Our catering-equipment dealers keep asking for a robot that takes food from the kitchen to the tables and brings dishes back. Their customers are cafés and small restaurants that can't find waiters. I want three trays with 5 kg on each, 1 m/s, and an 8-hour shift on one charge. After that it docks by itself and is full again within 6 hours. Guests order on its screen. Every tray has to take a 300 mm plate, and a 170 mm glass has to slide in under the next tray.

Aisles go down to 700 mm and it must turn round in them, so at most 550 mm wide, and at most 1.4 m high so staff can see over it. Floors are hard, with 5 mm door strips, 1 in 12 ramps and sometimes an open stair down. Fully loaded at full speed on the level, it has to stop within half a metre when someone hits the emergency stop or the power fails. On a ramp it has to stay put. Guests will push the screen with 50 N and lean on it, or on the edge of the top tray, with 150 N. The emergency stop will get slapped just as hard. Drinks will be spilled on it. Two people lift it into a van, so 55 kg empty at the very most. A dealer's technician must be able to change the battery or a drive wheel on site with hex keys.

We'd build 150 a year, and I'd like parts and labour under 4,000 euros each. We're a sheet-metal shop with two fitters for this job, and there's no money for injection moulds.

## Design

I start with the load. If the empty robot comes out near 47 kg, it weighs 62 kg with 15 kg on the trays. A 1 in 12 ramp then pulls back with 62 × 9.81 / 12 = 51 N. The people are harder on it than the food: 150 N on a tray's edge is three times a full tray.

**Turning in the aisle, and keeping the wheels down**

To turn within its own width, the robot needs a round base with the driven wheels on its middle line. Wheels set 100 mm back, with one castor in front, would be simpler. But the front of a 500 mm base would then sweep a 350 mm radius, which fills the 700 mm aisle. So I put the two drive wheels in the middle and a twin-wheel castor at each end.

In a rigid frame, that layout hangs the drive wheels in the air as soon as both castors stand on door strips. Springing each drive wheel separately cures that, but the whole body then sways when a guest touches the screen. I choose a rocker. Both motors and the front castor sit on one stiff frame, which swings on a shaft 78 mm ahead of the axles. The body stands on that shaft and on the rear castor, so a push on the screen goes into the rear castor, which has only 5 mm of stiff spring travel. Rubber buffers end the swing at 4.7° and 4.5°, with a coil spring round each pair.

The shaft is 11.9 mm stainless steel. It carries roughly 650 N by estimate, 290 N of that from the springs' preload, and some 220 N more when a guest leans on the top tray's front edge. Half of that at each end, 435 N × 23 mm, is 10 N m, or 60 MPa against a yield of at least 190.

Hub motors save a gearbox and leave the middle free for the battery. With 165 mm tyres, 695°/s gives 12.1 rad/s × 0.0825 m = 1.0 m/s. The ramp needs 51 N × 0.0825 m = 4.2 N m from both motors together, and each is rated at 10. A 5 mm strip is worse. The 65 mm front castor, with about 205 N on it, needs 205 × tan 32° = 128 N, or 5.3 N m a motor. That is half the load on the drive wheels, so grip sets the limit, not torque.

Each motor axle has a flat. It lies in a milled aluminium carrier, and a steel cap presses on the flat from below. Torque passes by shape, and the wheel comes out downward.

**Trays that people lean on**

One column at the rear would leave the front open, but a lean on the front edge would act on it with a lever of nearly 400 mm, and nobody could reach the trays from behind. A central column leaves no room for a 300 mm plate. Two side posts halve the lever: 150 N × 202 mm = 30 N m, shared by both.

The posts stand 400 mm apart inside. The trays are 404 mm across, with bays cut for the posts, and 348 mm is flat between the mounting lugs. A pitch of 211 mm leaves 196 mm between one rim and the next. That passes the glass, and a larger pitch would only raise the load and the overall height.

Each tray is a 4 mm aluminium plate with a formed plastic rim, on two angle blocks. If the blocks were only clamped in the posts' slots, friction would have to hold 15 N m on each. Two spring pins, 50.4 mm apart, take it with 300 N apiece, or about 450 N when the lean comes 30° round, against some 1,400 N in shear.

Posts and arch are one 28 × 60 mm aluminium profile, with slots for nuts and lights and a duct for cables. Buying one section for both saves money. The posts are screwed to the middle chassis plate and tied again to the top plate, because sideways their feet are only 28 mm wide.

The screen is in a round head on a 4 mm steel bracket. A guest leaning on the head's lower edge acts 134 mm in front of the bracket's lower head screws: 20 N m on the 91 × 4 mm left beside their holes, or 83 MPa. The emergency stop faces upward on its own 2.5 mm steel bracket, where 150 N × 35 mm gives 56 MPa beside the screw holes. The plastic hood's roof is only squeezed between the button and the steel.

**A skin without injection moulds**

Even a mould for 30,000 euros would add 200 to each robot in the first year. The skirt and the band above it are 1.2 mm steel, laser cut in the flat and rolled, which is our own trade. Only the rounded rings at the top and bottom, the tray rims and the head's back are vacuum formed from ABS. Small awkward pieces, such as the camera's holder and the hood, are printed. The chassis is three laser-cut steel plates on turned spacers, and most brackets are laser cut and bent.

The deck and top ring are sealed into one basin. Foam closes the gap round each post, and a silicone plug closes its light slot.

**Stopping in time**

Each motor has a 5 N m brake that falls in when power goes: 10 / 0.0825 = 121 N together. The loaded robot then stops in 62 × 1² / (2 × 121) = 0.26 m, plus 0.05 m for a reaction of 50 ms. The emergency stop has two contacts, each with its own relay, and the relays are in series, so one stuck contact can't keep the motors live.

On a greasy floor with a friction of 0.3, about 251 N on the drive wheels gives only 75 N, and the stop grows to 0.46 m. Four infrared sensors near the floor see a stair's edge about 0.32 to 0.37 m beyond the castors, which is too late there. A range finder in the head therefore looks 0.59 m ahead. One lidar scans through a slot in the skirt, another above the deck, and a depth camera looks up toward table edges.

The battery holds 25.2 V × 30 Ah = 756 Wh. At an estimated 70 W, nine tenths of it lasts 9.7 hours. The dock gives 8 A, of which the running converter takes 2, so 30 Ah takes 5 hours plus the tail of the charge.

**Building it and getting back in**

The floor plate comes first, then the springs and the rocker, whose block screws draw the springs down. The middle plate is built up aside with its posts and set on as one unit. Electronics, deck, trays, arch and head follow, and the shells go on last. Motor leads have slack for the rocker. Screen leads climb the right post, and those of the emergency stop the left.

To change the battery, the technician takes out seven screws, removes the rear band and skirt, unplugs the pack, opens its strap, and lifts the pack out over its end stop. For a wheel, the band comes off to free the plugs. Four screws under the raised robot then release the motor.

**Against the brief**

- Three trays of 5 kg: met on paper. 49 N × 362 mm / 4 = 4.4 N m bends the plate's middle with 4 MPa, against a yield near 190.
- 1 m/s: met, 1.0.
- 8 hours and the 6-hour charge: 9.7 and 5 plus the tail by estimate. Lights and screen must go dark on the dock if the tail outlasts an hour. Both times are to be tested. So is docking by itself.
- Plate and glass: met, with 348 mm flat and 196 mm clear.
- Width, height and turning in the aisle: met, 498 and 1,252 mm, and it turns about its own middle.
- Ordering screen: met, 10.1 inch.
- Door strips: torque is enough, but from a standstill on a greasy floor grip isn't, 75 N against 128. Larger castors or more load on the drive wheels must be worked out, and grip is to be tested.
- Ramp: met on paper, 121 N of brake and, even on a greasy floor, some 70 N of grip against 51 N.
- Stop within 0.5 m: 0.31 m on a dry floor and 0.46 m on a greasy one, to be tested.
- Stair: met on paper straight ahead; a slanting approach is to be tested. Reversing has only the low sensors, so the controller must hold it to 0.3 m/s, a limit still to be programmed. Even a greasy floor then takes 62 × 0.3² / (2 × 75) + 0.3 × 0.05 = 0.05 m, and they see 0.32 m.
- 50 N on the screen: missed. I estimate that a wheel lifts at 60 N empty, but at 60 × 123 / 150 = 49 N when the push comes aslant, to be tested. That falls short, and the wider stance described below must raise both.
- 150 N on the head and the emergency stop: their brackets hold on paper, with 83 and 56 MPa against a yield of 235; the head's 3 mm aluminium plate is to be tested. On the tray's front edge it tilts the body with 19 N m, against about 28 holding it down. Stress round the tray screws is to be tested.
- Spills: to be tested.
- 55 kg: met. My budget was 43 kg, and the pieces add up to about 47.
- Service with hex keys: to be tried on the first robot.
- 150 a year without injection moulds: no piece of ours needs one. Whether two fitters can build 150 isn't shown; their hours per robot must be worked out.
- 4,000 euros: not costed. Rolled sheet, the shared profile and formed plastic serve it, but quotes and labour must be added up before release.

Two weak spots I can't accept. A push from behind at head height starts to tilt the empty body at about 26 N and tips the robot near 58 N. Aslant, it tips over the line from a drive wheel to a castor, 123 mm from the middle instead of 150, and that takes only 58 × 123 / 150 = 48 N. The castors and the drive wheels must stand further out, in a base of up to 550 mm, with ballast on the floor plate behind the shaft, which alone delays the first tilt, if the 55 kg allow it; how much of each is needed has to be worked out for pushes from every side, and the stopping distance with it. There is also no bumper: a contact edge round the base, within the same 550 mm, must open both circuits of the emergency stop. The robot still rolls 0.31 m after the touch, so the force of a blow is to be measured from 1 m/s down, and near people it must keep to a speed that does no harm.

The others stay open too. The camera loses a table's edge nearer than 0.5 m, so the controller must remember it or a second sensor see it. With a flat battery the brakes stay on, so the robot must be charged or carried until a hand release is added. The deck has no hatch; the buyer must say whether dealers need one.

The model that follows still has the narrow stance, without the ballast, and no contact edge. Both hold up its release, because guests and children will stand next to this robot.

design.py (build123d, millimetres) builds the pieces and their assembly, and ends with product, the parts list, where each made piece names the folder of its shop programs. Its other words: bodies: what moves as one, the first standing still; joins: how the copies of a body hold; joints: a tree, each at 0 in the pose drawn; stops: copies that meet at the end of a range; rolls: how it runs on the floor; springs: their two ends; cables: drawn only; order: each copy with the way it comes from, and how far; show: about six seconds of the product at work; along: threaded on before the wire is fixed; carries: the load of its use; yearly: how many are made in a year; spec: the ratings, loads, sizes and flows of such a product; drives: what moves each axis; tools: tool points with their payload. Part 1 of 5:

FILE: design.py
"""Three-tray restaurant service robot: two hub motors on a rocker, two twin castors, front toward -y."""

import functools
import math

from build123d import *
from build123d.topology import SkipClean


UP = (Align.CENTER, Align.CENTER, Align.MIN)
DOWN = (Align.CENTER, Align.CENTER, Align.MAX)
SIDES = (1, -1)  # right, left
ENDS, HALVES = ("front", "rear"), (0, 180)  # bearings round the base: 0 is the front, 90 the right
CLEAR = {3: 3.4, 4: 4.5, 5: 5.5, 6: 6.6}  # clearance holes, ISO 273
CORE = {3: 2.5, 4: 3.3, 5: 4.2, 6: 5.0}  # tap drills
STANDOFF_D = {3: 4.2, 4: 7.1}  # self-clinching standoffs, and their holes
CLINCH_BODY, CLINCH_SHANK = (8.7, 2), (6.4, 0.9)  # self-clinching nut M5: diameters and heights
FOAM_T, FOAM_SQUEEZE = 5, 1.6
FOAM_ROOM = FOAM_T - FOAM_SQUEEZE
WASHER, WIDE_WASHER, WAVE_WASHER = (9, 4.3, 0.8), (9, 3.2, 0.8), (7, 3.2, 0.5)  # ISO 7089 M4, ISO 7093 M3, DIN 137 M3
COUNTERSINK = 6.7  # ISO 10642 M3
POINT = 0.3  # height of a drill's point, in diameters
LEAD_IN = 0.5


def grid(x, y, centre=(0, 0)):
    """The four corners at +-x, +-y about a centre."""
    return [(centre[0] + i * x, centre[1] + j * y) for i in SIDES for j in SIDES]


def bearing(radius, angle):
    return radius * math.sin(math.radians(angle)), -radius * math.cos(math.radians(angle))


# Chassis: three steel plates on spacers
FLOOR_Z, FLOOR_T, FLOOR_R = 34, 5, 222
MIDDLE_Z, MIDDLE_T, TOP_Z, PLATE_T, PLATE_R = 180, 4, 263, 3, 233
FLOOR_TOP, MIDDLE_TOP, TOP_TOP = FLOOR_Z + FLOOR_T, MIDDLE_Z + MIDDLE_T, TOP_Z + PLATE_T
SPACER_D, SPACER_THREAD, SPACER_DRILL = 14, 16, 21
LOWER_SPACERS, UPPER_SPACERS = grid(165, 108), grid(112, 176)
LOWER_L, UPPER_L = MIDDLE_Z - FLOOR_TOP, TOP_Z - MIDDLE_TOP
FRONT_NOTCH, REAR_NOTCH = (124, 190), (180, 190)  # width, and distance from the centre
GROMMET_HOLE, GROMMETS = 30, [(85, 0), (-85, 0), (202, -65), (-202, 65)]
MOTOR_HOLE, MOTOR_WAYS = 38, [(s * 100, -72) for s in SIDES]  # the motors' plugs pass their grommets

# Drive wheels
WHEEL_D, TREAD_W, WHEEL_X = 165, 34, 165
AXLE_Z = WHEEL_D / 2
AXLE_D, AXLE_FLAT, AXLE_L, HUB_W = 15, 13.4, 40.3, 45
WHEEL_WELL, AXLE_WAY, AXLE_WAY_X = (50, WHEEL_D + 4), (82, 48), 115  # a motor drops out through them with its leads bent

# Rocker: both carriers and the front bridge swing as one on a shaft ahead of the axles, so that neither a sill nor braking unloads the drive wheels.
# The frame stands on this shaft and on the rear castor, which takes a push on the screen
PIVOT_Y, PIVOT_Z = -78, 66
DROOP, BUMP = 4.7, 4.5  # degrees, until the rear and the front buffers meet: about 10 each way at the drive wheels
CARRIER_X, CARRIER_W, CARRIER_H, CARRIER_Z = 122, 32, 45, 55
CARRIER_NOSE, CARRIER_STEP, CARRIER_TAIL = -141, -101, 56  # three places along it
AXLE_BORE, AXLE_MOUTH = AXLE_D + 0.03, AXLE_D + 0.3
CAP_W, CAP_L, CAP_T, CAP_GAP, CAP_HOLES = 30, 44, 10, 0.5, grid(8, 15)
CAP_Z = AXLE_Z + AXLE_D / 2 - AXLE_FLAT - CAP_T
SADDLE = CAP_Z + CAP_T + CAP_GAP - CARRIER_Z
CAP_ROOM, BLIND_THREAD, BLIND_DRILL, BUFFER_THREAD, BUFFER_DRILL = 46, 14, 18, 8, 11
BUSH_BORE, BUSH_D, BUSH_L, BUSH_FLANGE, BUSH_T, BUSH_OVERSIZE = 12, 14, 15, 20, 1, 0.06
SHAFT_D, SHAFT_L = 11.9, 2 * (CARRIER_X + BUSH_T) + CARRIER_W  # it keeps 0.04 of play when the press has closed the bushes
PIVOT_BLOCK, PIVOT_SCREW_Y, END_PLAY, SET_SCREW_L = (12, 44, 40), 14, 0.2, 6
PIVOT_THREAD, PIVOT_DRILL = 22, 26  # the screws bite while the springs are still free
PIVOT_X = CARRIER_X - CARRIER_W / 2 - BUSH_T - END_PLAY - PIVOT_BLOCK[0] / 2
NOSE_T, NOSE_GAP, NOSE_SCREWS = 5, 2, (-111, -131)  # the front bridge
NOSE_CORNERS, LIDAR_BAY = [(100, -187, 12), (62, -204, 8)], 60
TAIL_BUFFER_Y, NOSE_BUFFER = 40, (88, -174)

# Castors: each axle rides on a die spring, which lifts off its stop just above the laden load
CASTOR_D, CASTOR_W, CASTOR_TWIN = 65, 19, 31
CASTOR_Y, CASTOR_TRAIL, CASTOR_H, CASTOR_WELL = 168, 18, 75, 136  # as far out as they swivel inside the bottom ring
CASTOR_PLATE_T, CASTOR_HOLES, CASTOR_RACE_D, CASTOR_RACE_Z = 3, grid(48, 24), 40, 62
CASTOR_TRAVEL, CASTOR_AXLE_D, CASTOR_PLUNGER, CASTOR_SPRING = 5, 8, (18, 12), (16, 8, 20.5)
CASTOR_SPRING_Z = (CASTOR_D + CASTOR_PLUNGER[1]) / 2
BRIDGE_SPAN, BRIDGE_W, BRIDGE_L, BRIDGE_HOLES = 148, 198, 70, grid(88, 15)  # the rear bridge; the screws' tips end inside the bottom ring's bore

# Rocker springs: one stands round each pair of buffers. Their preloads balance on a level floor, they right the frame with 4 N m a degree,
# and none comes loose at a stop
SPRING_D, SPRING_WIRE = 27, 2.5
SPRINGS = {"Tail spring": (CARRIER_Z + SADDLE - FLOOR_TOP, 50, 5), "Nose spring": (CASTOR_H - FLOOR_TOP, 54, 6)}  # fitted and free length, active coils

# Battery: a pack in a hard case, which touches only foam and its strap
BATTERY, BATTERY_Y, MAT_BORDER = (140, 148, 90), 10, 12
BATTERY_Z = FLOOR_TOP + FOAM_ROOM
CLAMP_T, CLAMP_RETURN, CLAMP_WING, CLAMP_FOOT, CLAMP_GAP = 2, 30, (14, 42), 33, 96
CLAMP_X, CLAMP_Y = BATTERY[0] / 2 + FOAM_ROOM, BATTERY[1] / 2 + FOAM_ROOM  # its inner faces
CLAMP_SCREW = (60, 24)  # across, and from the inner face: clear of the rocker's shaft
PAD_SIZE, PAD_X = 22, 50
STRAP_W, STRAP_T, STRAP_SLOT, PULL_LOOP, PULL_X = 25, 1.5, (30, 5), (44, 26), 38
STRAP_Y = CLAMP_Y + CLAMP_T

# Top and bottom ring: vacuum formed, each given by the corners of its inside (radius, height, corner radius)
RING_WALL, TOP_RING_SEAT, BOTTOM_RING_SEAT = 2.7, 19, 21
SPOT_FACE, SPOT_WALL = 8.4, 2.2  # the screws bear on milled seats, since the formed wall varies
TOP_RING_INSIDE = [(246.1, -5, 0), (244.8, 20, 19), (221, 20, 0), (219, TOP_RING_SEAT, 0), (-5, TOP_RING_SEAT, 0)]
BOTTOM_RING_INSIDE = [(243, -5, 0), (241.6, BOTTOM_RING_SEAT, 20), (-5, BOTTOM_RING_SEAT, 0)]
TOP_RING_Z, TOP_RING_BORE, LUG_R, LUG_CIRCLE = 258, 203, 7, 197
LUGS = [bearing(LUG_CIRCLE, a) for a in (0, 45, 135, 180, 225, 315)]
BOTTOM_RING_BORE, BOTTOM_RING_HOLES = 207, [p for a in (40, 67.5) for p in grid(*bearing(213, a))]
CASTOR_BAY, CASTOR_BAY_R = 160, 236  # cut out of the bottom ring at the front and the rear
DECK_R, DECK_T, DECK_HOLE = 218, 2, 52
DECK_EAR, SEAL_SIZE, SEAL_GRIP = (19, 74), (36, 70), 0.3  # an ear round each post carries its seal
DECK_TOP = TOP_RING_Z + TOP_RING_SEAT

# Skirt and band: rolled sheet in a front and a rear half, the band lapped over the skirt
SHELL_T, SKIRT_R, LAP_GAP, RING_GAP = 1.2, 244, 0.3, 0.8
BAND_R = SKIRT_R + SHELL_T + LAP_GAP  # both are inside radii
SKIRT_Z, SKIRT_TOP, BAND_Z, BAND_TOP = FLOOR_Z + BOTTOM_RING_SEAT + RING_GAP, 111, 104, TOP_RING_Z - RING_GAP
BLOCK_R = SKIRT_R - 0.1  # of the printed blocks behind the skirt
SEAM_GAP, SEAM_SCREW = 0.8, 86.5  # the halves meet under the posts
SHELL_SCREWS = (-SEAM_SCREW, 0, SEAM_SCREW)  # bearings from the middle of a half
REAR_SKIRT_SCREWS = (-SEAM_SCREW, -32, 32, SEAM_SCREW)  # the battery passes between them
FASCIA_TOP, FASCIA_HEAD, FASCIA_FOOT, FASCIA_CORNER, LAP = 186, 98, 142, 11, 4  # half widths along the wall
LIDAR_SLOT, LIDAR_SLOT_Z = (234, 18), 99
CAMERA_WINDOW, WINDOW_Z, WINDOW_CORNERS = (86, 28), 160, (11, 8)  # the lower and the upper corners
CAMERA_SCREWS = [(-9.4, 178), (9.4, 178), (0, 138.5)]  # bearing, height
SKIRT_SCREW_Z, BAND_SCREW_Z = 76, 237
LOWER_LIGHT_Z, UPPER_LIGHT_Z, LIGHT_SLOTS, LIGHT_SLOT_H, LIGHT_WEB, LIGHT_WIDE_WEB = 60, 253, 16, 3, 12, 18
VENT_D, VENT_PITCH, VENT_RISE, VENT_ROWS, VENT_Z, VENT_START = 2.2, 5.5, 4.8, 10, 116, 145
VENT_COLUMNS = 43  # in the lowest row; every row runs on to the seam
RING_LIGHT, LIGHT_FEED = (2.2, 8), 71  # depth and height of a light line's strip, and the bearing at which its lead comes in
RAIL_T, RAIL_DEPTH, RAIL_FLANGE, RAIL_HOLE = 1, 3.4, 7, 4.5  # the Z profile that holds it behind the slots
TAB_W, TAB_END, TAB_STANDOFF = 22, 9, 8  # the tabs that carry the shells, set back behind the light lines
BRACKET_HEEL, BRACKET_KNEE, BRACKET_ROOT, BRACKET_PITCH = 208, 227, 215, 11  # three radii, and between the screws
BOW_KNEE, BOW_ANGLE, BOW_WING, BOW_FOOT, BOW_SCREW = 28, 30, 126, 21, 14.5  # the bow round the front castor

# Rear panel
PANEL_Z, PANEL_Y, PANEL_T, PANEL_SIZE, PANEL_RECESS = 150, 219.5, 2.2, (172, 68), (144, 56)
PANEL_SCREWS = grid(19, 20, (0, PANEL_Z))  # bearing from the rear, height
CONTACT_SIZE, CONTACT_T, CONTACT_HOLES, CONTACT_PITCH = (70, 10), 2, 28, 20
PANEL_FLOOR, SWITCH_SEAT = 3, 28  # thinned to PANEL_T where the switch snaps in
CONTACT_SLEEVE, SLEEVE_HOLE = (6, 3.2, PANEL_FLOOR), 6.3  # brass sleeves as long as the floor is thick take the screws' force
SWITCH_X, SWITCH_HOLE, SOCKET_X, SOCKET_HOLE = -55, 23, 55, 16.2
SOCKET_BOSS, SOCKET_ROOM, SOCKET_RISE = 26, 21, 10  # it brings the plug's ring out to the fingers

# Sensors
LIDAR_BODY, LIDAR_BODY_H, LIDAR_D, LIDAR_H, LIDAR_HOLES = 56, 14, 50, 41, grid(21.5, 21.5)
LIDAR_BEAM, LIDAR_WINDOW = 30, 16  # from its base: the front one hangs, and scans the middle of its slot; the other scans at 288, 6 over the top ring's screws
FRONT_LIDAR_Y, FRONT_LIDAR_Z, DECK_LIDAR_Z = -203, LIDAR_SLOT_Z + LIDAR_BEAM, DECK_TOP - DECK_T - FOAM_ROOM - LIDAR_BODY_H
HANGER_WEB, HANGER_END, HANGER_SCREWS = 39, 65, [(s * 18, 57) for s in SIDES]  # behind the front lidar's axis
GASKET_D, GASKET_BORE = 64, LIDAR_D - 1.5
CRADLE_T, CRADLE_SPAN, CRADLE_W, CRADLE_L, CRADLE_HOLES, CRADLE_WINDOW = 1.5, 76, 116, 60, grid(51, 20), (82, 66)
CAMERA_SIZE, CAMERA_GLASS, CAMERA_DEPTH, CAMERA_HOLES, CAMERA_PORT = (90, 25), (82, 18), 25, [(s * 22.5, 0) for s in SIDES], 35
CAMERA_FRONT, CAMERA_Z, CAMERA_TILT = 236, 156.5, 22  # it sees from 7 degrees down to 51 up: a table's edge until 0.5 m, a seat until 0.25, the floor from 1.3
HOLDER_SIZE, HOLDER_Z, HOLDER_FLOOR = (104, 51), 158.5, 4.5

# Fall sensors hang under the middle plate. The front ones look through the lidar's slot and meet the floor in the wheels' tracks, 365 beyond the castor
# (the rear ones 320). Laden, from 1 m/s and after 50 ms, the stop takes 300 on a dry floor, 350 at a friction of 0.4 and 450 at 0.3
FALL_AT, FALL_SPLAY, FALL_TILT = [(79, 183), (135, 144)], 15, 18  # front and rear; degrees outward and downward
FALL_T, FALL_W, FALL_FOOT, FALL_LEG, FALL_SEAT, FALL_FEET = 2, 46, 21, 74, 64, [(12, -12), (-12, -12)]
FALL_EARS, FALL_H, FALL_LENSES = 18.5, 13.5, (24, 10)
FALL_WINDOW, FALL_WINDOW_AT = (40, 14), (161, 95)  # in the rear skirt: along the wall, and up

# Electronics on the middle plate
FLANGE_T, BOARD_T, BOARD_STANDOFF = 2, 1.6, 12
DRIVER_AT, DRIVER_SIZE, DRIVER_HOLES = (0, -138), (151, 97, 52), grid(70.5, 35)
COMPUTER_SIZE, COMPUTER_HOLES = (115, 110, 38), grid(45, 61)
CONVERTER_AT, CONVERTER_SIZE, CONVERTER_HOLES = (129, 62), (74, 56, 32), [(0, 33), (0, -33)]
SPEAKER_AT, SPEAKER_HOLE, SPEAKER_HOLES = (120, -130), 61, grid(26.5, 26.5)
DRIVER_STEP = (24, 22)  # depth and height of the terminals' ledge
DRIVER_PLUG, PHASE_PLUG, FEEDBACK_PLUG, CAN_PLUG = (20, 12, 8), (24, 12, 8), (16, 8, 8), (13, 9, 8)  # none fits another's socket
POLES = {DRIVER_PLUG: (2, 10.16), PHASE_PLUG: (3, 7.62)}  # number and pitch; each has a shroud of its own
DRIVER_PORTS = {"supply": (7, DRIVER_PLUG), "can": (-11, CAN_PLUG), "right phases": (51, PHASE_PLUG), "left phases": (-51, PHASE_PLUG),
                "right feedback": (27, FEEDBACK_PLUG), "left feedback": (-27, FEEDBACK_PLUG)}
COMPUTER_PLUG, PORT_RISE = (8, 16, 14), 21
ROUND_PLUGS = {"supply": (10, 5.5, 9.5), "speaker": (8, 3.5, 14)}  # DC barrel and audio jack: the grip's diameter, the pin's, and its length
SCREEN_PLUG, SCREEN_PORTS = (6.5, 12.4, 14), ("touch", "video")  # USB-C and micro HDMI: they pass every grommet on the way to the head
ANTENNA_JACK, ANTENNA_JACK_Y = (6.4, 8), -30  # SMA
COMPUTER_PORTS = {"speaker": (90, -46), "video": (90, -34), "touch": (90, -22), "camera": (90, -10), "front lidar": (90, 16), "range finder": (90, 28),
                  "supply": (90, 40), "deck lidar": (180, 0), "control": (270, -40)}  # the side's bearing, and the place along it
POWER_AT, POWER_SIZE, POWER_HOLES = (0, 135), (150, 90), [*grid(70, 40), (29, 1)]
CONTROL_AT, CONTROL_SIZE, CONTROL_HOLES = (-128, 115), (100, 70), grid(45, 30)
POWER_PLUGS = {"battery": (-55, 31), "drive": (15, -11), "release": (-40, 37), "switch": (-29, 36), "dock": (-13, 36), "socket": (5, 36), "stop": (27, 36),
               "left brake": (42, 36), "right brake": (55, 36), "converter": (46, 19), "control": (68, -10.5)}
CONTROL_PLUGS = {"fall 1": (-35, -27), "fall 2": (-24, -27), "fall 3": (-12, -27), "fall 4": (1, -27), "can": (15, -27), "computer": (31, -27),
                 "left post": (-33, 27), "lower ring": (-20, 27), "upper ring": (-7, 27), "right post": (6, 27), "power": (42, -10), "supply": (34, 27)}

# Posts and arch: one aluminium profile with slots of series 30, slot 8; its outer side is closed
POST_X, POST_W, POST_DEPTH, POST_CORNER, POST_TOP = 214, 28, 60, 3, 911
POST_L, POST_INNER = POST_TOP - MIDDLE_TOP, POST_X - POST_W / 2
SLOT_Y, SLOT_W, SLOT_LIP, SLOT_DEPTH = 15, 8.2, 2.1, 8.5
SLOT_SIDE = [(SLOT_W / 2, 0), (SLOT_W / 2, SLOT_LIP), (8.25, SLOT_LIP), (8.25, 4.6), (4.35, SLOT_DEPTH)]
DUCT_SIDE = [(-9, 3.9), (-4, 8.9), (3.5, 8.9), (6, 11.4), (6, 19.7), (9.5, 23.2), (12, 23.2)]  # the cable duct
POST_WALL = POST_W / 2 - DUCT_SIDE[-1][0]
DUCT_X, DUCT_GROMMET, TAPE_HOLE, TAPE_Y = 1.5, 16, 4.5, 24.6
DUCTS, TAPE_WAYS = [(s * (POST_X + DUCT_X), 0) for s in SIDES], [(s * POST_X, -TAPE_Y) for s in SIDES]
POST_THREAD, POST_DRILL, SPIGOT_D, SPIGOT_DEPTH = 20, 24, 9, 6
ANGLE_LEG, ANGLE_W, ANGLE_HOLE = 32, 52, 22
ARCH_Z, ARCH_LEG, ARCH_R = 915, 5, 112  # it stands straight in the collars
ARCH_THREAD, ARCH_DRILL, ARCH_OUTLET, OUTLET_HOLE = 14, 17, 26, 20
CROWN_Z = ARCH_Z + ARCH_LEG + ARCH_R
COVER_END, COVER_WALL, COVER_PLAY, COVER_FALL = 118, 2.4, 0.3, 1.4
STRIPE_W, STRIPE_T, STRIPE_END = 7.7, 8, 52
COLLAR_Z, COLLAR_H, COLLAR_SIZE, COLLAR_PLAY = 908, 15, (33, 65), 0.5
COLLAR_TAB_R, COLLAR_TAB_ROOT, COLLAR_SCREW_Z = 6.5, 18, 902
COLLAR_DROP, ARCH_PLAY = COLLAR_Z - COLLAR_SCREW_Z + COLLAR_TAB_R, 0.8
TRIM_H, TRIM_IN, TRIM_TOE, TRIM_OUT, TRIM_DROP, TRIM_DEPTH, TRIM_CORNER, TRIM_PLAY = 18, 21, 34, 23, 5, 76, 5, 0.5
DRAIN_D, DRAIN_Z = 3, 4.4

# Trays
TRAY_Z, TRAY_PITCH, TRAY_WALL, TRAY_SEAT = 334, 211, 1.5, 8
TRAY_LEVELS = [TRAY_Z + k * TRAY_PITCH for k in range(3)]
TRAY_INSIDE = [(200.8, -5, 0), (199.8, 13.5, 1.5), (196.4, 13.5, 1.5), (194.6, TRAY_SEAT, 0), (-5, TRAY_SEAT, 0)]  # a formed rim, 404 x 15; its inside slopes
TRAY_BORE, LEDGE_CHORD, LUG_CHORD = 191, 185, 174
TRAY_PLATE_T, TRAY_PLATE_R, TRAY_BAY = 4, 196.5, (197, POST_DEPTH + 3)
TRAY_HOLES, TRAY_HEAD_ROOM = grid(181, 23), 9  # far enough from the posts for a driver
BLOCK_LEG, BLOCK_H, BLOCK_T, BLOCK_SCREW = 25, 16, 5, 10.5  # stock angle
BLOCK_LEVELS = [z + TRAY_SEAT - TRAY_PLATE_T for z in TRAY_LEVELS]
PIN_D, PIN_L, PIN_Y, PIN_IN, PIN_HOLE = 2, 10, 25.2, 4.5, (2.1, 5)  # two spring pins give each block its height and its level

# Post lights: four zones, parted at the trays
DIVIDER_L, DIVIDER_RISE, LIGHT_PLAY = 19, 2, 0.8  # the top diffuser is trimmed to this play, which takes up 25 K of warming
DIVIDER_LEVELS = [z + DIVIDER_RISE for z in TRAY_LEVELS]
SLOT_PLUG_T, SLOT_PLUG_GRIP, TAPE_LEAD = 3, 0.2, 2.5
TAPE_SIZE, TAPE_Z, TAPE_TOP = (8, 2), DECK_TOP + TRIM_H + 2, POST_TOP - 6  # it begins above all that can gather in the foot trim
LOW_LIGHT_Z = DECK_TOP + FOAM_ROOM  # on the slot's plug, level with the post's seal
LOW_LIGHT_L, MID_LIGHT_L, TOP_LIGHT_L = DIVIDER_LEVELS[0] - LOW_LIGHT_Z, TRAY_PITCH - DIVIDER_L, POST_TOP - DIVIDER_LEVELS[2] - DIVIDER_L - LIGHT_PLAY
DIFFUSER_SIDE = [(3.8, 0), (3.8, 2.4), (6.8, 2.4), (6.8, 5.8), (5.6, 5.8), (5.6, 3.6), (2.6, 3.6), (2.6, 1.2)]
DIVIDER_SIDE = [(3.8, 0), (3.8, 2.4), (7.8, 2.4), (7.8, 4.6), (6.2, 6.2)]

# Head
HEAD_D, HEAD_LEAN, HEAD_Y, HEAD_Z = 304, 32, -72, 1123
RIM_T, RIM_EDGE, FACE_D, FACE_T, FACE_PLAY = 12, 2, 294, 3, 0.3
SCREEN, SCREEN_FRAME = (223, 125.5), (239, 142)
RIM_BORE, RIM_LUG_R, RIM_PILOT, RIM_HOLES = 284, 9, 2.3, grid(62, 120)
DISPLAY_SIZE, DISPLAY_HOLES, DISPLAY_BOARD, DISPLAY_BOARD_Y = (235, 143), grid(95, 55), (100, 45), -38
DISPLAY_PORTS, DISPLAY_PORT_DEPTH = (15, 29), 20.5
HEAD_PLATE_T, HEAD_PLATE_D, HEAD_PILLAR, HEAD_WALL = 3, 294, 40, 2.6
SLEEVE_FLANGE, SLEEVE_BODY, SLEEVE_SEAT, SLEEVE_EDGE = (12, 1), (8, 2.8), 8.2, 0.3  # diameters and lengths, the shell's hole, the chamfer
HEAD_SEAM = 0.8
HEAD_ROOM = HEAD_PLATE_T + HEAD_PILLAR + SLEEVE_FLANGE[1] - HEAD_SEAM
HEAD_INSIDE = [(149.6, -5, 0), (148.9, 9, 5), (96, HEAD_ROOM, 20), (-5, HEAD_ROOM, 0)]  # the dished back
HEAD_BACK = RIM_T + HEAD_SEAM + HEAD_ROOM + SLEEVE_BODY[1]
HEAD_HOLES, HEAD_INLET, HEAD_INLET_D = grid(42, 23, (0, 27)), (ARCH_OUTLET, 26), 20
# A range finder looks down the head's slope, past the trays, and finds a stair's edge 590 beyond the castor: soon enough on a greasy floor
RANGER_SIZE, RANGER_AT, RANGER_HOLES = (26, 16, 22), (0, -108), [(s * 8, 0) for s in SIDES]
RANGER_BEAM, RANGER_LENS, RANGER_WINDOW = 16, 7, 20  # the beam's height over the head plate, and two diameters
NECK_W, NECK_T, NECK_TOP, NECK_FOOT, NECK_SCREW_X = 100, 4, 60, 14, 36
HOOD_W, HOOD_WALL, HOOD_SIDE, HOOD_GAP = 112, 2.4, 4.5, 0.6  # the sides stand free, and are thicker
HOOD_ROOF, HOOD_REAR, HOOD_HEEL = 118, 94, 39  # from the middle of the arch's crown
SHELF_T, SHELF_KNEE, SHELF_END = 2.5, 13, 46  # the buttons' bracket
BUTTON_Y, BUTTON_HOLE = 66, 22.3  # the stop button faces up, between the frame's supports: a press on it can't push the robot away
RELEASE_X, RELEASE_Z, RELEASE_HOLE = 36, 94, 16.2
ANTENNA, ANTENNA_AT = (0.8, 40, 12), (42, 88)  # inside the hood's left wall, clear of metal
HEAD = Plane((0, HEAD_Y, HEAD_Z), x_dir=(1, 0, 0), z_dir=(0, -math.cos(math.radians(HEAD_LEAN)), math.sin(math.radians(HEAD_LEAN))))


# ---------------------------------------------------------------- shared features

def holes(places, d):
    """Discs for round holes, as a sketch of their own."""
    with BuildSketch() as pattern:
        with Locations(*places):
            Circle(d / 2)
    return pattern.sketch


def shifted(places, by):
    return [(x + by[0], y + by[1]) for x, y in places]


def mirrored(side):
    """A whole outline from its right side."""
    return side + [(-x, y) for x, y in reversed(side)]


def rounded(corners):
    """A polygon whose corners (x, y, radius) are rounded."""
    with BuildSketch() as shape:
        with BuildLine():
            Polyline(*[c[:2] for c in corners], close=True)
        make_face()
        for x, y, radius in corners:
            if radius:
                fillet(shape.vertices().sort_by_distance((x, y, 0))[0], radius)
    return shape.sketch


def folded(line, t):
    """The side view of sheet t thick that follows a centre line, bent to an inside radius of t."""
    ways = [(Vector(b) - Vector(a)).normalized() for a, b in zip(line, line[1:])]
    left, right = [], []
    for point, a, b in zip(line, ways[:1] + ways, ways + ways[-1:]):
        across = Vector(-a.Y - b.Y, a.X + b.X) * (t / 2 / (1 + a.dot(b)))
        turn = a.cross(b).Z
        near, far = (0, 0) if abs(turn) < 1e-9 else (t, 2 * t) if turn > 0 else (2 * t, t)
        left.append((point[0] + across.X, point[1] + across.Y, near))
        right.append((point[0] - across.X, point[1] - across.Y, far))
    return rounded(left + right[::-1])


def hat(width, span, rise, t):
    """A hat section on z = 0: span over its legs, the crown's underside at rise."""
    return folded(mirrored([(width / 2, t / 2), (span / 2 - t / 2, t / 2), (span / 2 - t / 2, rise + t / 2)]), t)


def tube(outer, inner, length):
    with BuildPart() as ring:
        Cylinder(outer / 2, length, align=UP)
        Hole(inner / 2)
    return ring.part


def drilled(d, depth, thread=0, thread_depth=0):
    """A blind hole from z = 0 down, with its drill's point and its thread."""
    with BuildPart() as hole:
        Cylinder(d / 2, depth, align=DOWN)
        with Locations((0, 0, -depth)):
            Cone(0, d / 2, POINT * d, align=DOWN)
        if thread:
            Cylinder(thread / 2, thread_depth, align=DOWN)
    return hole.part


def wall(radius, angle, z):
    """A place on a round wall, its z pointing outward and its y up."""
    return Plane((*bearing(radius, angle), z), x_dir=(*bearing(1, angle + 90), 0), z_dir=(*bearing(1, angle), 0)).location


def radial(outline, radius):
    """A cutter that takes a flat outline (x along the wall from the front, y up) square through a rolled wall."""
    rims = []
    for depth in (0.6 * radius, 1.1 * radius):
        edges = []
        for edge in outline.faces()[0].outer_wire().order_edges():
            points = [(depth * math.tan(p.X / radius), -depth, p.Y) for p in (edge @ (k / 8) for k in range(9))]
            square = edge.geom_type == GeomType.LINE and min(abs((edge % 0).X), abs((edge % 0).Y)) < 1e-9
            edges.append(Edge.make_line(points[0], points[-1]) if square else Edge.make_spline(points, parameters=list(range(9))))
        rims.append(Wire(edges))
    return Solid.make_loft(rims, ruled=True)


def formed(inside, thickness):
    """A vacuum-formed dish with its lip on z = 0, from the corners of its inside."""
    room = rounded(inside + [(inside[-1][0], inside[0][1], 0)])
    with BuildPart() as dish:
        with BuildSketch(Plane.XZ):
            add(room)
            offset(amount=thickness)
            add(room, mode=Mode.SUBTRACT)
            Rectangle(300, 100, align=(Align.MIN, Align.MIN), mode=Mode.INTERSECT)
        revolve(axis=Axis.Z)
    return dish.part


# ---------------------------------------------------------------- chassis

def make_floor_plate():
    with BuildPart() as plate:
        with BuildSketch() as outline:
            Circle(FLOOR_R)
            with GridLocations(0, 2 * FLOOR_R, 1, 2):
                SlotCenterToCenter(2 * (FLOOR_R - CASTOR_Y), CASTOR_WELL, rotation=90, mode=Mode.SUBTRACT)
            fillet([v for v in outline.vertices() if abs(v.Y) > CASTOR_Y + 1], 4)
            with GridLocations(2 * WHEEL_X, 0, 2, 1):
                RectangleRounded(*WHEEL_WELL, 10, mode=Mode.SUBTRACT)
            with GridLocations(2 * AXLE_WAY_X, 0, 2, 1):
                RectangleRounded(*AXLE_WAY, 5, mode=Mode.SUBTRACT)
            with Locations(*[(0, BATTERY_Y + s * (STRAP_Y + STRAP_SLOT[1] / 2)) for s in SIDES]):
                SlotOverall(*STRAP_SLOT, mode=Mode.SUBTRACT)
            add(holes(LOWER_SPACERS + PIVOT_FEET, CLEAR[6]), mode=Mode.SUBTRACT)
            add(holes(BRIDGE_FEET + CLAMP_FEET, 5), mode=Mode.SUBTRACT)
            add(holes(BOTTOM_RING_HOLES + BRACKET_FEET + BOW_FEET + BUFFERS, 4), mode=Mode.SUBTRACT)
        extrude(amount=FLOOR_T)
    return plate.part


def band_tabs(plate_z, t, bearings):
    """Tabs at a plate's edge, bent to the height of the band's screws."""
    leg, screw_z = BAND_R - TAB_STANDOFF + t / 2, BAND_SCREW_Z - plate_z
    with BuildPart() as tab:
        with BuildSketch(Plane.XZ):
            add(folded([(PLATE_R - 2, t / 2), (leg, t / 2), (leg, screw_z + math.copysign(TAB_END, screw_z))], t))
        extrude(amount=TAB_W / 2, both=True)
        with Locations(wall(leg, 90, screw_z)):
            Cylinder(STANDOFF_D[4] / 2, 2 * t, mode=Mode.SUBTRACT)
    return [Rot(0, 0, angle - 90) * tab.part for angle in bearings]


def make_middle_plate():
    """Carries the posts and the electronics, and holds the band at its seams."""
    tabs = band_tabs(MIDDLE_Z, MIDDLE_T, SEAM_TABS)
    with BuildPart() as plate:
        with BuildSketch():
            Circle(PLATE_R)
            for side, (width, reach) in ((-1, FRONT_NOTCH), (1, REAR_NOTCH)):  # room for the camera holder and the rear panel
                with Locations((0, side * (reach + 50))):
                    RectangleRounded(width, 100, 10, mode=Mode.SUBTRACT)
            add(holes(LOWER_SPACERS + UPPER_SPACERS + grid(POST_X, SLOT_Y), CLEAR[6]), mode=Mode.SUBTRACT)
            add(holes(GROMMETS, GROMMET_HOLE), mode=Mode.SUBTRACT)
            add(holes(MOTOR_WAYS, MOTOR_HOLE), mode=Mode.SUBTRACT)
            add(holes(DUCTS, DUCT_GROMMET), mode=Mode.SUBTRACT)
            add(holes(TAPE_WAYS, TAPE_HOLE), mode=Mode.SUBTRACT)
            add(holes([SPEAKER_AT], SPEAKER_HOLE), mode=Mode.SUBTRACT)
            add(holes(BOARD_HOLES, STANDOFF_D[3]), mode=Mode.SUBTRACT)
            add(holes(UNIT_HOLES + FALL_HOLES + HANGER_HOLES, 4), mode=Mode.SUBTRACT)
            add(holes(shifted(SPEAKER_HOLES, SPEAKER_AT), 3), mode=Mode.SUBTRACT)
        extrude(amount=MIDDLE_T)
        add(tabs)
    return plate.part


def make_top_plate():
    """Roofs the electronics, steadies the posts, carries the deck, and holds the band at the front and the rear."""
    tabs = band_tabs(TOP_Z, PLATE_T, HALVES)
    with BuildPart() as plate:
        with BuildSketch():
            Circle(PLATE_R)
            with GridLocations(2 * POST_X, 0, 2, 1):
                RectangleRounded(POST_W + 1.2, POST_DEPTH + 1.2, POST_CORNER, mode=Mode.SUBTRACT)
            RectangleRounded(*CRADLE_WINDOW, 3, mode=Mode.SUBTRACT)
            add(holes(UPPER_SPACERS, CLEAR[6]), mode=Mode.SUBTRACT)
            add(holes(ANGLE_BOLTS, CLEAR[5]), mode=Mode.SUBTRACT)
            add(holes(LUGS, STANDOFF_D[4]), mode=Mode.SUBTRACT)
            add(holes(CRADLE_HOLES, 3), mode=Mode.SUBTRACT)
        extrude(amount=PLATE_T)
        add(tabs)
    return plate.part


def pillar(d, length):
    """Round bar, tapped M6 at both ends."""
    with BuildPart() as bar:
        Cylinder(d / 2, length, align=UP)
        chamfer(bar.edges().filter_by(GeomType.CIRCLE), LEAD_IN)
        with Locations(Pos(0, 0, length), Rot(180, 0, 0)):
            add(drilled(CORE[6], SPACER_DRILL, 6, SPACER_THREAD), mode=Mode.SUBTRACT)
    return bar.part


def make_lower_spacer():
    return pillar(SPACER_D, LOWER_L)


def make_upper_spacer():
    return pillar(SPACER_D, UPPER_L)


def make_rear_bridge():
    """Spans the rear castor, low enough for the battery to pass over it."""
    with BuildPart() as bridge:
        with BuildSketch(Plane.XZ):
            add(hat(BRIDGE_W, BRIDGE_SPAN, CASTOR_H - FLOOR_TOP, PLATE_T))
        extrude(amount=BRIDGE_L / 2, both=True)
        fillet([e for e in bridge.edges().filter_by(Axis.Z) if abs(e.center().X) > BRIDGE_W / 2 - 1], 5)
        with Locations(*BRIDGE_HOLES):
            Hole(CLEAR[5] / 2)
        with Locations(*CASTOR_HOLES):
            Hole(CLINCH_SHANK[0] / 2)
    return bridge.part


def bow_wing(side):
    """A knee of the bow, with x along its wing and y inward."""
    return Pos(side * BOW_KNEE, TAB_STANDOFF - SKIRT_R - PLATE_T / 2) * Rot(0, 0, side * BOW_ANGLE)


def make_skirt_bow():
    """Reaches round the front castor to the skirt's middle screw; its origin is the middle of the floor plate."""
    t, screw_z, end = PLATE_T, SKIRT_SCREW_Z - FLOOR_TOP, bow_wing(1) * Pos(BOW_WING, 0)
    with BuildPart() as bow:
        with BuildSketch(Plane.XY.offset(screw_z - TAB_END)):
            add(folded(mirrored([tuple(place.position)[:2] for place in (end, bow_wing(1))]), t))
        extrude(amount=2 * TAB_END)
        for side in SIDES:
            foot = bow_wing(side) * Pos(side * (BOW_WING - TAB_W / 2), 0)
            with BuildSketch(foot * Plane.YZ.location):
                add(folded([(BOW_FOOT, t / 2), (0, t / 2), (0, screw_z)], t))
            extrude(amount=TAB_W / 2, both=True)
        with Locations(*BOW_FEET):
            Hole(CLEAR[4] / 2)
        with Locations(wall(SKIRT_R - TAB_STANDOFF, 0, screw_z)):
            Cylinder(STANDOFF_D[4] / 2, 3 * t, mode=Mode.SUBTRACT)
    return bow.part


def make_skirt_bracket():
    """Reaches from the floor plate out to the skirt, inside the curve of the bottom ring; its origin is between its screws."""
    t = PLATE_T
    heel, knee, leg = (radius - BRACKET_ROOT for radius in (BRACKET_HEEL, BRACKET_KNEE, SKIRT_R - TAB_STANDOFF + t / 2))
    with BuildPart() as bracket:
        with BuildSketch(Plane.XZ):
            add(folded([(heel, t / 2), (knee, t / 2), (leg, t / 2 + leg - knee), (leg, SKIRT_SCREW_Z + TAB_END - FLOOR_TOP)], t))
        extrude(amount=TAB_W / 2, both=True)
        with GridLocations(0, BRACKET_PITCH, 1, 2):
            Hole(CLEAR[4] / 2)
        with Locations(wall(leg, 90, SKIRT_SCREW_Z - FLOOR_TOP)):
            Cylinder(STANDOFF_D[4] / 2, 2 * t, mode=Mode.SUBTRACT)
    return bracket.part


def make_battery_clamp():
    """Holds one end of the battery between two wings; its origin is on the floor plate, under its inner face."""
    t, (low, high), side = CLAMP_T, CLAMP_WING, CLAMP_X
    with BuildPart() as clamp:
        with BuildSketch(Plane.YZ):
            add(folded([(CLAMP_FOOT, t / 2), (t / 2, t / 2), (t / 2, high)], t))
        extrude(amount=side - t, both=True)
        with BuildSketch(Plane.XZ):  # two feet, and the strap between them
            RectangleRounded(CLAMP_GAP, 2 * low, 4)
        extrude(amount=CLAMP_FOOT, both=True, mode=Mode.SUBTRACT)
        with BuildSketch(Plane.XY.offset(low)):
            add(folded(mirrored([(side + t / 2, -CLAMP_RETURN), (side + t / 2, t / 2)]), t))
        extrude(amount=high - low)
        fillet(clamp.edges().filter_by(Axis.X).group_by(Axis.Y)[0], 3)
        with BuildSketch():  # slots, so that it is set to the pack
            with Locations(*[(s * CLAMP_SCREW[0], CLAMP_SCREW[1]) for s in SIDES]):
                SlotOverall(CLEAR[5] + 2, CLEAR[5], rotation=90)
        extrude(amount=t, mode=Mode.SUBTRACT)
    return clamp.part


def make_battery_pad():
    """Lines a clamp, and takes up 0.5 of the pack's tolerance each way; drawn free."""
    with BuildPart() as pad:
        with BuildSketch():
            RectangleRounded(PAD_SIZE, PAD_SIZE, 3)
        extrude(amount=FOAM_T)
    return pad.part


def make_battery_mat():
    """A frame of foam, drawn free."""
    with BuildPart() as mat:
        with BuildSketch():
            RectangleRounded(BATTERY[0] - 4, BATTERY[1] - 4, 6)
            RectangleRounded(BATTERY[0] - 4 - 2 * MAT_BORDER, BATTERY[1] - 4 - 2 * MAT_BORDER, 3, mode=Mode.SUBTRACT)
        extrude(amount=FOAM_T)
    return mat.part


def fall_seat():
    """Where a fall sensor lies on the back of its bracket."""
    return Pos(0, 0, -FALL_T / 2) * Rot(FALL_TILT - 90, 0, 0) * Pos(0, FALL_SEAT, FALL_T / 2)


def make_fall_bracket():
    """Aims a sensor toward -y and down; its origin is over the bend."""
    t, tilt = FALL_T, math.radians(FALL_TILT)
    with BuildPart() as bracket:
        with BuildSketch(Plane.YZ):
            add(folded([(-FALL_FOOT, -t / 2), (0, -t / 2), (FALL_LEG * math.sin(tilt), -t / 2 - FALL_LEG * math.cos(tilt))], t))
        extrude(amount=FALL_W / 2, both=True)
        with Locations(*FALL_FEET):
            Hole(CLEAR[4] / 2)
        with BuildSketch(fall_seat()):
            RectangleRounded(*FALL_LENSES, 3)
            add(holes([(s * FALL_EARS, 0) for s in SIDES], 3))
        extrude(amount=-t, mode=Mode.SUBTRACT)
    return bracket.part


def folded_hanger():
    """Carries the front lidar under the middle plate, clear of the rocker; its origin is the middle of the lidar's base."""
    t, top = PLATE_T, MIDDLE_Z - FRONT_LIDAR_Z - PLATE_T / 2
    with BuildPart() as hanger:
        with BuildSketch(Plane.YZ):
            add(folded([(-LIDAR_BODY / 2, t / 2), (HANGER_WEB, t / 2), (HANGER_WEB, top), (HANGER_END, top)], t))
        extrude(amount=LIDAR_BODY / 2, both=True)
        fillet([e for e in hanger.edges().filter_by(Axis.Z) if e.length < t + 0.1], 5)
        with Locations(*HANGER_SCREWS):
            Hole(CLEAR[4] / 2)
    return hanger.part


def make_lidar_hanger():
    with BuildPart() as hanger:
        add(folded_hanger())
        with Locations(*from_above(LIDAR_HOLES, PLATE_T)):  # the camera's holder lies over two of them
            CounterSinkHole(CLEAR[3] / 2, COUNTERSINK / 2, PLATE_T, 90)
    return hanger.part


def make_lidar_cradle():
    """Hangs through the top plate's window; drawn with its flanges on z = 0 and its floor above them."""
    with BuildPart() as cradle:
        with BuildSketch(Plane.XZ):
            add(hat(CRADLE_W, CRADLE_SPAN, TOP_TOP + CRADLE_T - DECK_LIDAR_Z, CRADLE_T))
        extrude(amount=CRADLE_L / 2, both=True)
        fillet([e for e in cradle.edges().filter_by(Axis.Z) if abs(e.center().X) > CRADLE_W / 2 - 1], 4)
        with Locations(*CRADLE_HOLES, *LIDAR_HOLES):
            Hole(CLEAR[3] / 2)
    return cradle.part


def make_lidar_gasket():
    """Keeps spills on the deck off the computer; drawn free."""
    return tube(GASKET_D, GASKET_BORE, FOAM_T)


def make_post_angle():
    """Ties a post to the top plate; its origin is at the heel."""
    with BuildPart() as angle:
        with BuildSketch(Plane.XZ):
            add(folded([(-ANGLE_LEG, -PLATE_T / 2), (-PLATE_T / 2, -PLATE_T / 2), (-PLATE_T / 2, -ANGLE_LEG)], PLATE_T))
        extrude(amount=ANGLE_W / 2, both=True)
        with Locations(*[(-ANGLE_HOLE, s * SLOT_Y) for s in SIDES]):
            Hole(CLEAR[5] / 2)
        with Locations(*[Location((0, s * SLOT_Y, -ANGLE_HOLE), (0, 90, 0)) for s in SIDES]):
            Hole(CLEAR[5] / 2)
    return angle.part


# ---------------------------------------------------------------- rocker

def make_rocker_shaft():
    with BuildPart() as shaft:
        Cylinder(SHAFT_D / 2, SHAFT_L, align=UP)
        chamfer(shaft.edges().filter_by(GeomType.CIRCLE), LEAD_IN)
    return shaft.part


def make_pivot_block():
    """The shaft lines both blocks up before they are screwed down; a set screw holds it."""
    bore, height = PIVOT_Z - FLOOR_TOP, PIVOT_BLOCK[2]
    with BuildPart() as block:
        Box(*PIVOT_BLOCK, align=UP)
        with Locations(Location((0, 0, bore), (0, 90, 0))):
            Hole(BUSH_BORE / 2)
        chamfer(block.edges().filter_by(GeomType.CIRCLE), LEAD_IN)
        with Locations((0, 0, height)):
            Cylinder(2.5, height - bore, align=DOWN, mode=Mode.SUBTRACT)
        with Locations(*from_below([(0, s * PIVOT_SCREW_Y) for s in SIDES], 0)):
            add(drilled(CORE[6], PIVOT_DRILL, 6, PIVOT_THREAD), mode=Mode.SUBTRACT)
    return block.part


def make_carrier():
    """One arm of the rocker; the motor's axle comes up into its seat, with the flat standing out of the saddle. Its origin is under the axle."""
    axle, nose = AXLE_Z - CARRIER_Z, CASTOR_H + NOSE_T - CARRIER_Z
    with BuildPart() as carrier:
        with BuildSketch(Plane.YZ):
            Polygon((CARRIER_NOSE, nose), (CARRIER_STEP, nose), (CARRIER_STEP, 0), (-CAP_ROOM / 2, 0), (-CAP_ROOM / 2, SADDLE), (CARRIER_TAIL, SADDLE),
                    (CARRIER_TAIL, CARRIER_H), (CARRIER_NOSE, CARRIER_H), align=None)
        extrude(amount=CARRIER_W / 2, both=True)
        with Locations(Location((0, PIVOT_Y, PIVOT_Z - CARRIER_Z), (0, 90, 0))):
            Hole(BUSH_D / 2)
        chamfer(carrier.edges().filter_by(GeomType.CIRCLE), LEAD_IN)
        with Locations(Location((0, 0, axle), (0, 90, 0))):
            Hole(AXLE_BORE / 2)
        Box(CARRIER_W, AXLE_MOUTH, axle, align=UP, mode=Mode.SUBTRACT)
        with Locations(*from_below(CAP_HOLES, SADDLE)):
            add(drilled(CORE[5], BLIND_DRILL, 5, BLIND_THREAD), mode=Mode.SUBTRACT)
        with Locations(*from_below([(0, y) for y in NOSE_SCREWS], nose)):
            add(drilled(CORE[6], CARRIER_H - nose, 6, BLIND_THREAD), mode=Mode.SUBTRACT)
        with Locations(*from_below([(0, TAIL_BUFFER_Y)], SADDLE)):
            add(drilled(CORE[4], BUFFER_DRILL, 4, BUFFER_THREAD), mode=Mode.SUBTRACT)
    return carrier.part


def make_front_bridge():
    """Joins the carriers' noses, so that the robot can't sway, and carries the front castor; its origin is over the robot's middle."""
    side = CARRIER_X + CARRIER_W / 2
    with BuildPart() as bridge:
        with BuildSketch() as outline:
            add(rounded(mirrored_corners([(side, CARRIER_STEP - NOSE_GAP, 3), (side, CARRIER_NOSE, 3), *NOSE_CORNERS])[::-1]))
            add(holes([(0, FRONT_LIDAR_Y)], LIDAR_BAY), mode=Mode.SUBTRACT)
            fillet([v for v in outline.vertices().group_by(Axis.Y)[0] if abs(v.X) < LIDAR_BAY / 2], 3)
            add(holes(NOSE_HOLES, CLEAR[6]), mode=Mode.SUBTRACT)
            add(holes(shifted(CASTOR_HOLES, CASTORS[0]), 5), mode=Mode.SUBTRACT)
            add(holes(SPRING_PLACES["Nose spring"], 4), mode=Mode.SUBTRACT)
        extrude(amount=NOSE_T)
    return bridge.part


def rocker_spring(name):
    return tube(SPRING_D, SPRING_D - 2 * SPRING_WIRE, SPRINGS[name][0])


def make_tail_spring():
    return rocker_spring("Tail spring")


def make_nose_spring():
    return rocker_spring("Nose spring")


def make_axle_cap():
    with BuildPart() as cap:
        Box(CAP_W, CAP_L, CAP_T, align=UP)
        with Locations(*CAP_HOLES):
            Hole(CLEAR[5] / 2)
    return cap.part


# ---------------------------------------------------------------- shells of the base

def half_angle(radius):
    """The bearing at which a half of a shell ends."""
    return 90 - math.degrees(SEAM_GAP / 2 / radius)


def light_slots(radius):
    """Bearing and length of each slot in a half's light line; the webs are wider at the middle and at the seams."""
    pitch, slots = 2 * math.pi * radius / LIGHT_SLOTS, []
    for k in range(-LIGHT_SLOTS // 4, LIGHT_SLOTS // 4):
        before, after = (LIGHT_WIDE_WEB if n % 4 == 0 else LIGHT_WEB for n in (k, k + 1))
        start, end = k * pitch + before / 2, (k + 1) * pitch - after / 2
        slots.append((math.degrees((start + end) / 2 / radius), end - start))
    return slots


def vent_rows():
    """Each row's height, and the distances of its holes along the wall from the middle."""
    return [(VENT_Z + row * VENT_RISE, [side * (VENT_START + (k - row / 2) * VENT_PITCH) for k in range(VENT_COLUMNS + (row + 1) // 2)]) for side in SIDES for row in range(VENT_ROWS)]


def band_notch():
    foot = BAND_Z - 0.2
    return rounded(mirrored_corners([(FASCIA_FOOT + 15, foot - 10, 0), (FASCIA_FOOT + 15, foot, 0), (FASCIA_FOOT, foot, FASCIA_CORNER), (FASCIA_HEAD, FASCIA_TOP, FASCIA_CORNER)]))

def fascia():
    """The skirt's rise behind a notch of the band."""
    return rounded(mirrored_corners([(FASCIA_FOOT + LAP, BAND_Z, 0), (FASCIA_HEAD + LAP / 2, FASCIA_TOP + LAP, FASCIA_CORNER)]))


def mirrored_corners(side):
    return side + [(-x, y, r) for x, y, r in reversed(side)]


def lidar_slot():
    return Pos(0, LIDAR_SLOT_Z) * SlotOverall(*LIDAR_SLOT, mode=Mode.PRIVATE)


def camera_window(width):
    (low, high), half = WINDOW_CORNERS, CAMERA_WINDOW[1] / 2
    return rounded(mirrored_corners([(width / 2, WINDOW_Z - half, low), (width / 2, WINDOW_Z + half, high)]))


def panel_window():
    return Pos(0, PANEL_Z) * RectangleRounded(PANEL_RECESS[0] + 2, PANEL_RECESS[1], 6, mode=Mode.PRIVATE)


def fall_windows():
    along, z = FALL_WINDOW_AT
    return [Pos(s * along, z) * SlotOverall(*FALL_WINDOW, mode=Mode.PRIVATE) for s in SIDES]


def slot_cutters(radius, z):
    return [wall(radius - 10, angle, z) * extrude(SlotOverall(2 * radius * math.sin(length / 2 / radius), LIGHT_SLOT_H), 15) for angle, length in light_slots(radius)]


def half_shell(radius, low, high, sectors=1):
    """A half of a rolled shell, its middle toward -y."""
    end = half_angle(radius + SHELL_T / 2)
    turns = [-90 - end + 2 * end * k / sectors for k in range(sectors + 1)]
    outer, inner = ([Edge.make_circle(r, Plane.XY.offset(low), a, b) for a, b in zip(turns, turns[1:])] for r in (radius + SHELL_T, radius))
    ends = [Edge.make_line(outer[0] @ 0, inner[0] @ 0), Edge.make_line(outer[-1] @ 1, inner[-1] @ 1)]
    return Solid.extrude(Face(Wire(outer + inner + ends)), (0, 0, high - low))


def skirt(screws, small_screws, windows):
    mean = SKIRT_R + SHELL_T / 2
    rise, lights = radial(fascia(), mean), slot_cutters(mean, LOWER_LIGHT_Z)
    with BuildPart() as outline:
        with Locations((0, 0, SKIRT_Z)):
            Cylinder(SKIRT_R + 10, SKIRT_TOP - SKIRT_Z, align=UP)
        add(rise)
    with BuildPart() as half:
        add(half_shell(SKIRT_R, 0, BAND_TOP))
        add(outline.part, mode=Mode.INTERSECT)
        add([*windows, *lights], mode=Mode.SUBTRACT)
        with Locations(*[wall(mean, a, SKIRT_SCREW_Z) for a in screws]):
            Cylinder(CLEAR[4] / 2, 4, mode=Mode.SUBTRACT)
        with Locations(*[wall(mean, a, z) for a, z in small_screws]):
            Cylinder(CLEAR[3] / 2, 4, mode=Mode.SUBTRACT)
    return half.part


def make_front_skirt():
    window = wall(SKIRT_R - 10, 0, 0) * extrude(camera_window(CAMERA_WINDOW[0]), 15)
    return skirt(SHELL_SCREWS, CAMERA_SCREWS, [radial(lidar_slot(), SKIRT_R + SHELL_T / 2), window])


def make_rear_skirt():
    # It rises like the front one, and has windows for the panel and two fall sensors
    return skirt(REAR_SKIRT_SCREWS, PANEL_SCREWS, [radial(window, SKIRT_R + SHELL_T / 2) for window in (panel_window(), *fall_windows())])


def make_band():
    # The rear half is like the front one
    mean, pin = BAND_R + SHELL_T / 2, Cylinder(VENT_D / 2, 3)
    cutters = [radial(band_notch(), mean), *slot_cutters(mean, UPPER_LIGHT_Z),
               *[wall(mean, a, BAND_SCREW_Z) * Cylinder(CLEAR[4] / 2, 4) for a in SHELL_SCREWS],
               *[wall(mean, math.degrees(s / mean), z) * pin for z, row in vent_rows() for s in row]]
    with SkipClean(), BuildPart() as band:
        add(half_shell(BAND_R, BAND_Z, BAND_TOP, 35), clean=False)
        add(cutters, clean=False, mode=Mode.SUBTRACT)
    return band.part


def light_gap(radius):
    """By so many degrees a half of a light line stops short of the seam."""
    return math.degrees(LIGHT_WIDE_WEB / 3 / radius)


def half_hoop(section, radius):
    """A section whose x = 0 lies at radius, swept along a half of a light line, its middle toward -y."""
    gap = light_gap(radius)
    with BuildPart() as hoop:
        with BuildSketch(Plane.XZ.rotated((0, 0, 180 + gap))):
            with Locations((radius, 0)):
                add(section)
        revolve(axis=Axis.Z, revolution_arc=180 - 2 * gap)
    return hoop.part


def rail_section(side):
    """The flange is bonded to the shell at x = 0, above or below the slots; the strip sticks to the back and shines outward."""
    edge, step = RING_LIGHT[1] / 2, RING_LIGHT[1] / 2 + 1
    corners = [(-RAIL_DEPTH, -edge), (RAIL_T - RAIL_DEPTH, -edge), (RAIL_T - RAIL_DEPTH, step), (0, step),
               (0, step + RAIL_FLANGE), (-RAIL_T, step + RAIL_FLANGE), (-RAIL_T, step + RAIL_T), (-RAIL_DEPTH, step + RAIL_T)]
    return rounded([(x, side * y, 0) for x, y in corners[::side]])


def rail_feeds(radius):
    return [wall(radius - RAIL_DEPTH, s * LIGHT_FEED, 0) for s in SIDES]


def light_rail(radius, side):
    hoop = half_hoop(rail_section(side), radius)
    with BuildPart() as rail:
        add(hoop)
        with Locations(*rail_feeds(radius)):
            Cylinder(RAIL_HOLE / 2, 3 * RAIL_T, mode=Mode.SUBTRACT)
    return rail.part


def make_lower_rail():
    return light_rail(SKIRT_R, 1)


def make_upper_rail():
    return light_rail(BAND_R, -1)


def top_ring_opening():
    """The deck shows through it; lugs take the screws, and two bays the foot trims."""
    with BuildSketch() as opening:
        Circle(TOP_RING_BORE)
        add(holes(LUGS, 2 * LUG_R), mode=Mode.SUBTRACT)
        fillet([v for v in opening.vertices() if abs(v.Y) > 100 and abs(math.hypot(v.X, v.Y) - TOP_RING_BORE) < 0.01], 4)
        RectangleRounded(2 * (POST_X + TRIM_OUT + TRIM_PLAY), TRIM_DEPTH + 2 * TRIM_PLAY, TRIM_CORNER + TRIM_PLAY)
    return opening.sketch


def make_top_ring():
    with BuildPart() as ring:
        add(formed(TOP_RING_INSIDE, RING_WALL))
        extrude(top_ring_opening(), amount=30, mode=Mode.SUBTRACT)
        with Locations(*from_above(LUGS, TOP_RING_SEAT + SPOT_WALL + 1)):
            CounterBoreHole(CLEAR[4] / 2, SPOT_FACE / 2, 1)
    return ring.part


def bottom_ring_opening():
    """With a bay in which each castor swivels."""
    with BuildSketch() as opening:
        Circle(CASTOR_BAY_R)
        Rectangle(CASTOR_BAY, 3 * CASTOR_BAY_R, mode=Mode.INTERSECT)
        Circle(BOTTOM_RING_BORE)
        fillet([v for v in opening.vertices() if abs(abs(v.X) - CASTOR_BAY / 2) < 0.01], 6)
    return opening.sketch


def make_bottom_ring():
    with BuildPart() as ring:
        add(formed(BOTTOM_RING_INSIDE, RING_WALL))
        extrude(bottom_ring_opening(), amount=30, mode=Mode.SUBTRACT)
        with Locations(*from_above(BOTTOM_RING_HOLES, BOTTOM_RING_SEAT + SPOT_WALL + 1)):
            CounterBoreHole(CLEAR[4] / 2, SPOT_FACE / 2, 1)
    return ring.part


def make_deck():
    with BuildPart() as deck:
        with BuildSketch():
            Circle(DECK_R)
            RectangleRounded(2 * (POST_X + DECK_EAR[0]), DECK_EAR[1], 4)
            with GridLocations(2 * POST_X, 0, 2, 1):
                RectangleRounded(POST_W + 1, POST_DEPTH + 1, POST_CORNER, mode=Mode.SUBTRACT)
            Circle(DECK_HOLE / 2, mode=Mode.SUBTRACT)
            add(holes(LUGS, CLEAR[4]), mode=Mode.SUBTRACT)
        extrude(amount=DECK_T)
    return deck.part


def make_post_seal():
    """Hugs a post, with a tongue in each of its three open slots; the foot trim squeezes it on the deck. Drawn free."""
    with BuildSketch() as post:
        add(Face(profile().faces()[0].outer_wire()))
        with Locations((0, -POST_DEPTH / 2)):  # the front slot has its plug
            Rectangle(POST_W - 2 * POST_CORNER, SLOT_DEPTH + 1, align=(Align.CENTER, Align.MIN))
        offset(amount=-SEAL_GRIP, kind=Kind.INTERSECTION)
    with BuildPart() as seal:
        with BuildSketch():
            RectangleRounded(*SEAL_SIZE, POST_CORNER)
            add(post.sketch, mode=Mode.SUBTRACT)
        extrude(amount=FOAM_T)
    return seal.part


def make_slot_plug():
    """Shuts a post's front slot round the light's lead, and carries the diffusers; drawn free."""
    with BuildPart() as plug:
        with BuildSketch():
            Polygon(*mirrored(SLOT_SIDE), align=None)
            offset(amount=SLOT_PLUG_GRIP, kind=Kind.INTERSECTION)
            add(holes([(0, POST_DEPTH / 2 - TAPE_Y)], TAPE_LEAD), mode=Mode.SUBTRACT)
        extrude(amount=SLOT_PLUG_T)
    return plug.part


def wall_block(size, z, back, screws):
    """A block behind the skirt's front, shaped to its inside, with holes for M3 inserts; in the base's coordinates."""
    with BuildPart() as block:
        with BuildSketch(wall(back, 0, z)):
            RectangleRounded(*size, 5)
        extrude(amount=SKIRT_R - back + 1)
        Cylinder(BLOCK_R, BAND_TOP, align=UP, mode=Mode.INTERSECT)
        with Locations(*[wall(SKIRT_R + 1, a, height) for a, height in screws]):
            Cylinder(2, 7.5, align=DOWN, mode=Mode.SUBTRACT)
    return block.part


def make_camera_holder():
    """Seats the camera tilted up. Its origin is on its back, behind the camera's middle; z is the camera's axis."""
    with BuildPart() as holder:
        add(HOLDER.inverse() * wall_block(HOLDER_SIZE, HOLDER_Z, FRONT_NOTCH[1], CAMERA_SCREWS))
        split(bisect_by=Plane.XY)
        with BuildSketch(Plane.XY.offset(HOLDER_FLOOR)):
            SlotOverall(CAMERA_SIZE[0] + 0.6, CAMERA_SIZE[1] + 0.6)
        extrude(amount=50, mode=Mode.SUBTRACT)
        front = holder.faces().filter_by(lambda face: len(face.inner_wires()) > 1)[0]
        chamfer(front.inner_wires().sort_by(SortBy.LENGTH)[-1].edges(), 0.8)  # leads the camera in
        with Locations(*CAMERA_HOLES):
            Hole(CLEAR[3] / 2)
        with BuildSketch():  # the camera's plug
            with Locations((CAMERA_PORT, 0)):
                SlotOverall(15, 9, rotation=90)
        extrude(amount=HOLDER_FLOOR, mode=Mode.SUBTRACT)
    return holder.part


def make_rear_panel():
    """A recess for the main switch, the charging socket and the dock contacts; its origin is on its back."""
    with BuildPart() as panel:
        add(wall(PANEL_Y, 0, PANEL_Z).inverse() * wall_block(PANEL_SIZE, PANEL_Z, PANEL_Y, PANEL_SCREWS))
        with BuildSketch(Plane.XY.offset(PANEL_FLOOR)):
            RectangleRounded(*PANEL_RECESS, 6)
        extrude(amount=30, mode=Mode.SUBTRACT)
        with Locations((-SWITCH_X, 0, PANEL_T)):
            Cylinder(SWITCH_SEAT / 2, PANEL_FLOOR, align=UP, mode=Mode.SUBTRACT)
        with Locations((-SOCKET_X, 0)):
            Cylinder(SOCKET_BOSS / 2, SOCKET_RISE + PANEL_T, align=UP)
            Cylinder(SOCKET_ROOM / 2, SOCKET_RISE, align=UP, mode=Mode.SUBTRACT)
        with BuildSketch():
            add(holes([(-SWITCH_X, 0)], SWITCH_HOLE))
            add(holes([(-SOCKET_X, 0)], SOCKET_HOLE))
            add(holes(CONTACT_BOLTS, SLEEVE_HOLE))
        extrude(amount=SOCKET_RISE + PANEL_T, mode=Mode.SUBTRACT)
    return panel.part


def make_dock_contact():
    with BuildPart() as contact:
        with BuildSketch():
            SlotOverall(*CONTACT_SIZE)
            add(holes([(s * CONTACT_HOLES, 0) for s in SIDES], CLEAR[3]), mode=Mode.SUBTRACT)
        extrude(amount=CONTACT_T)
    return contact.part
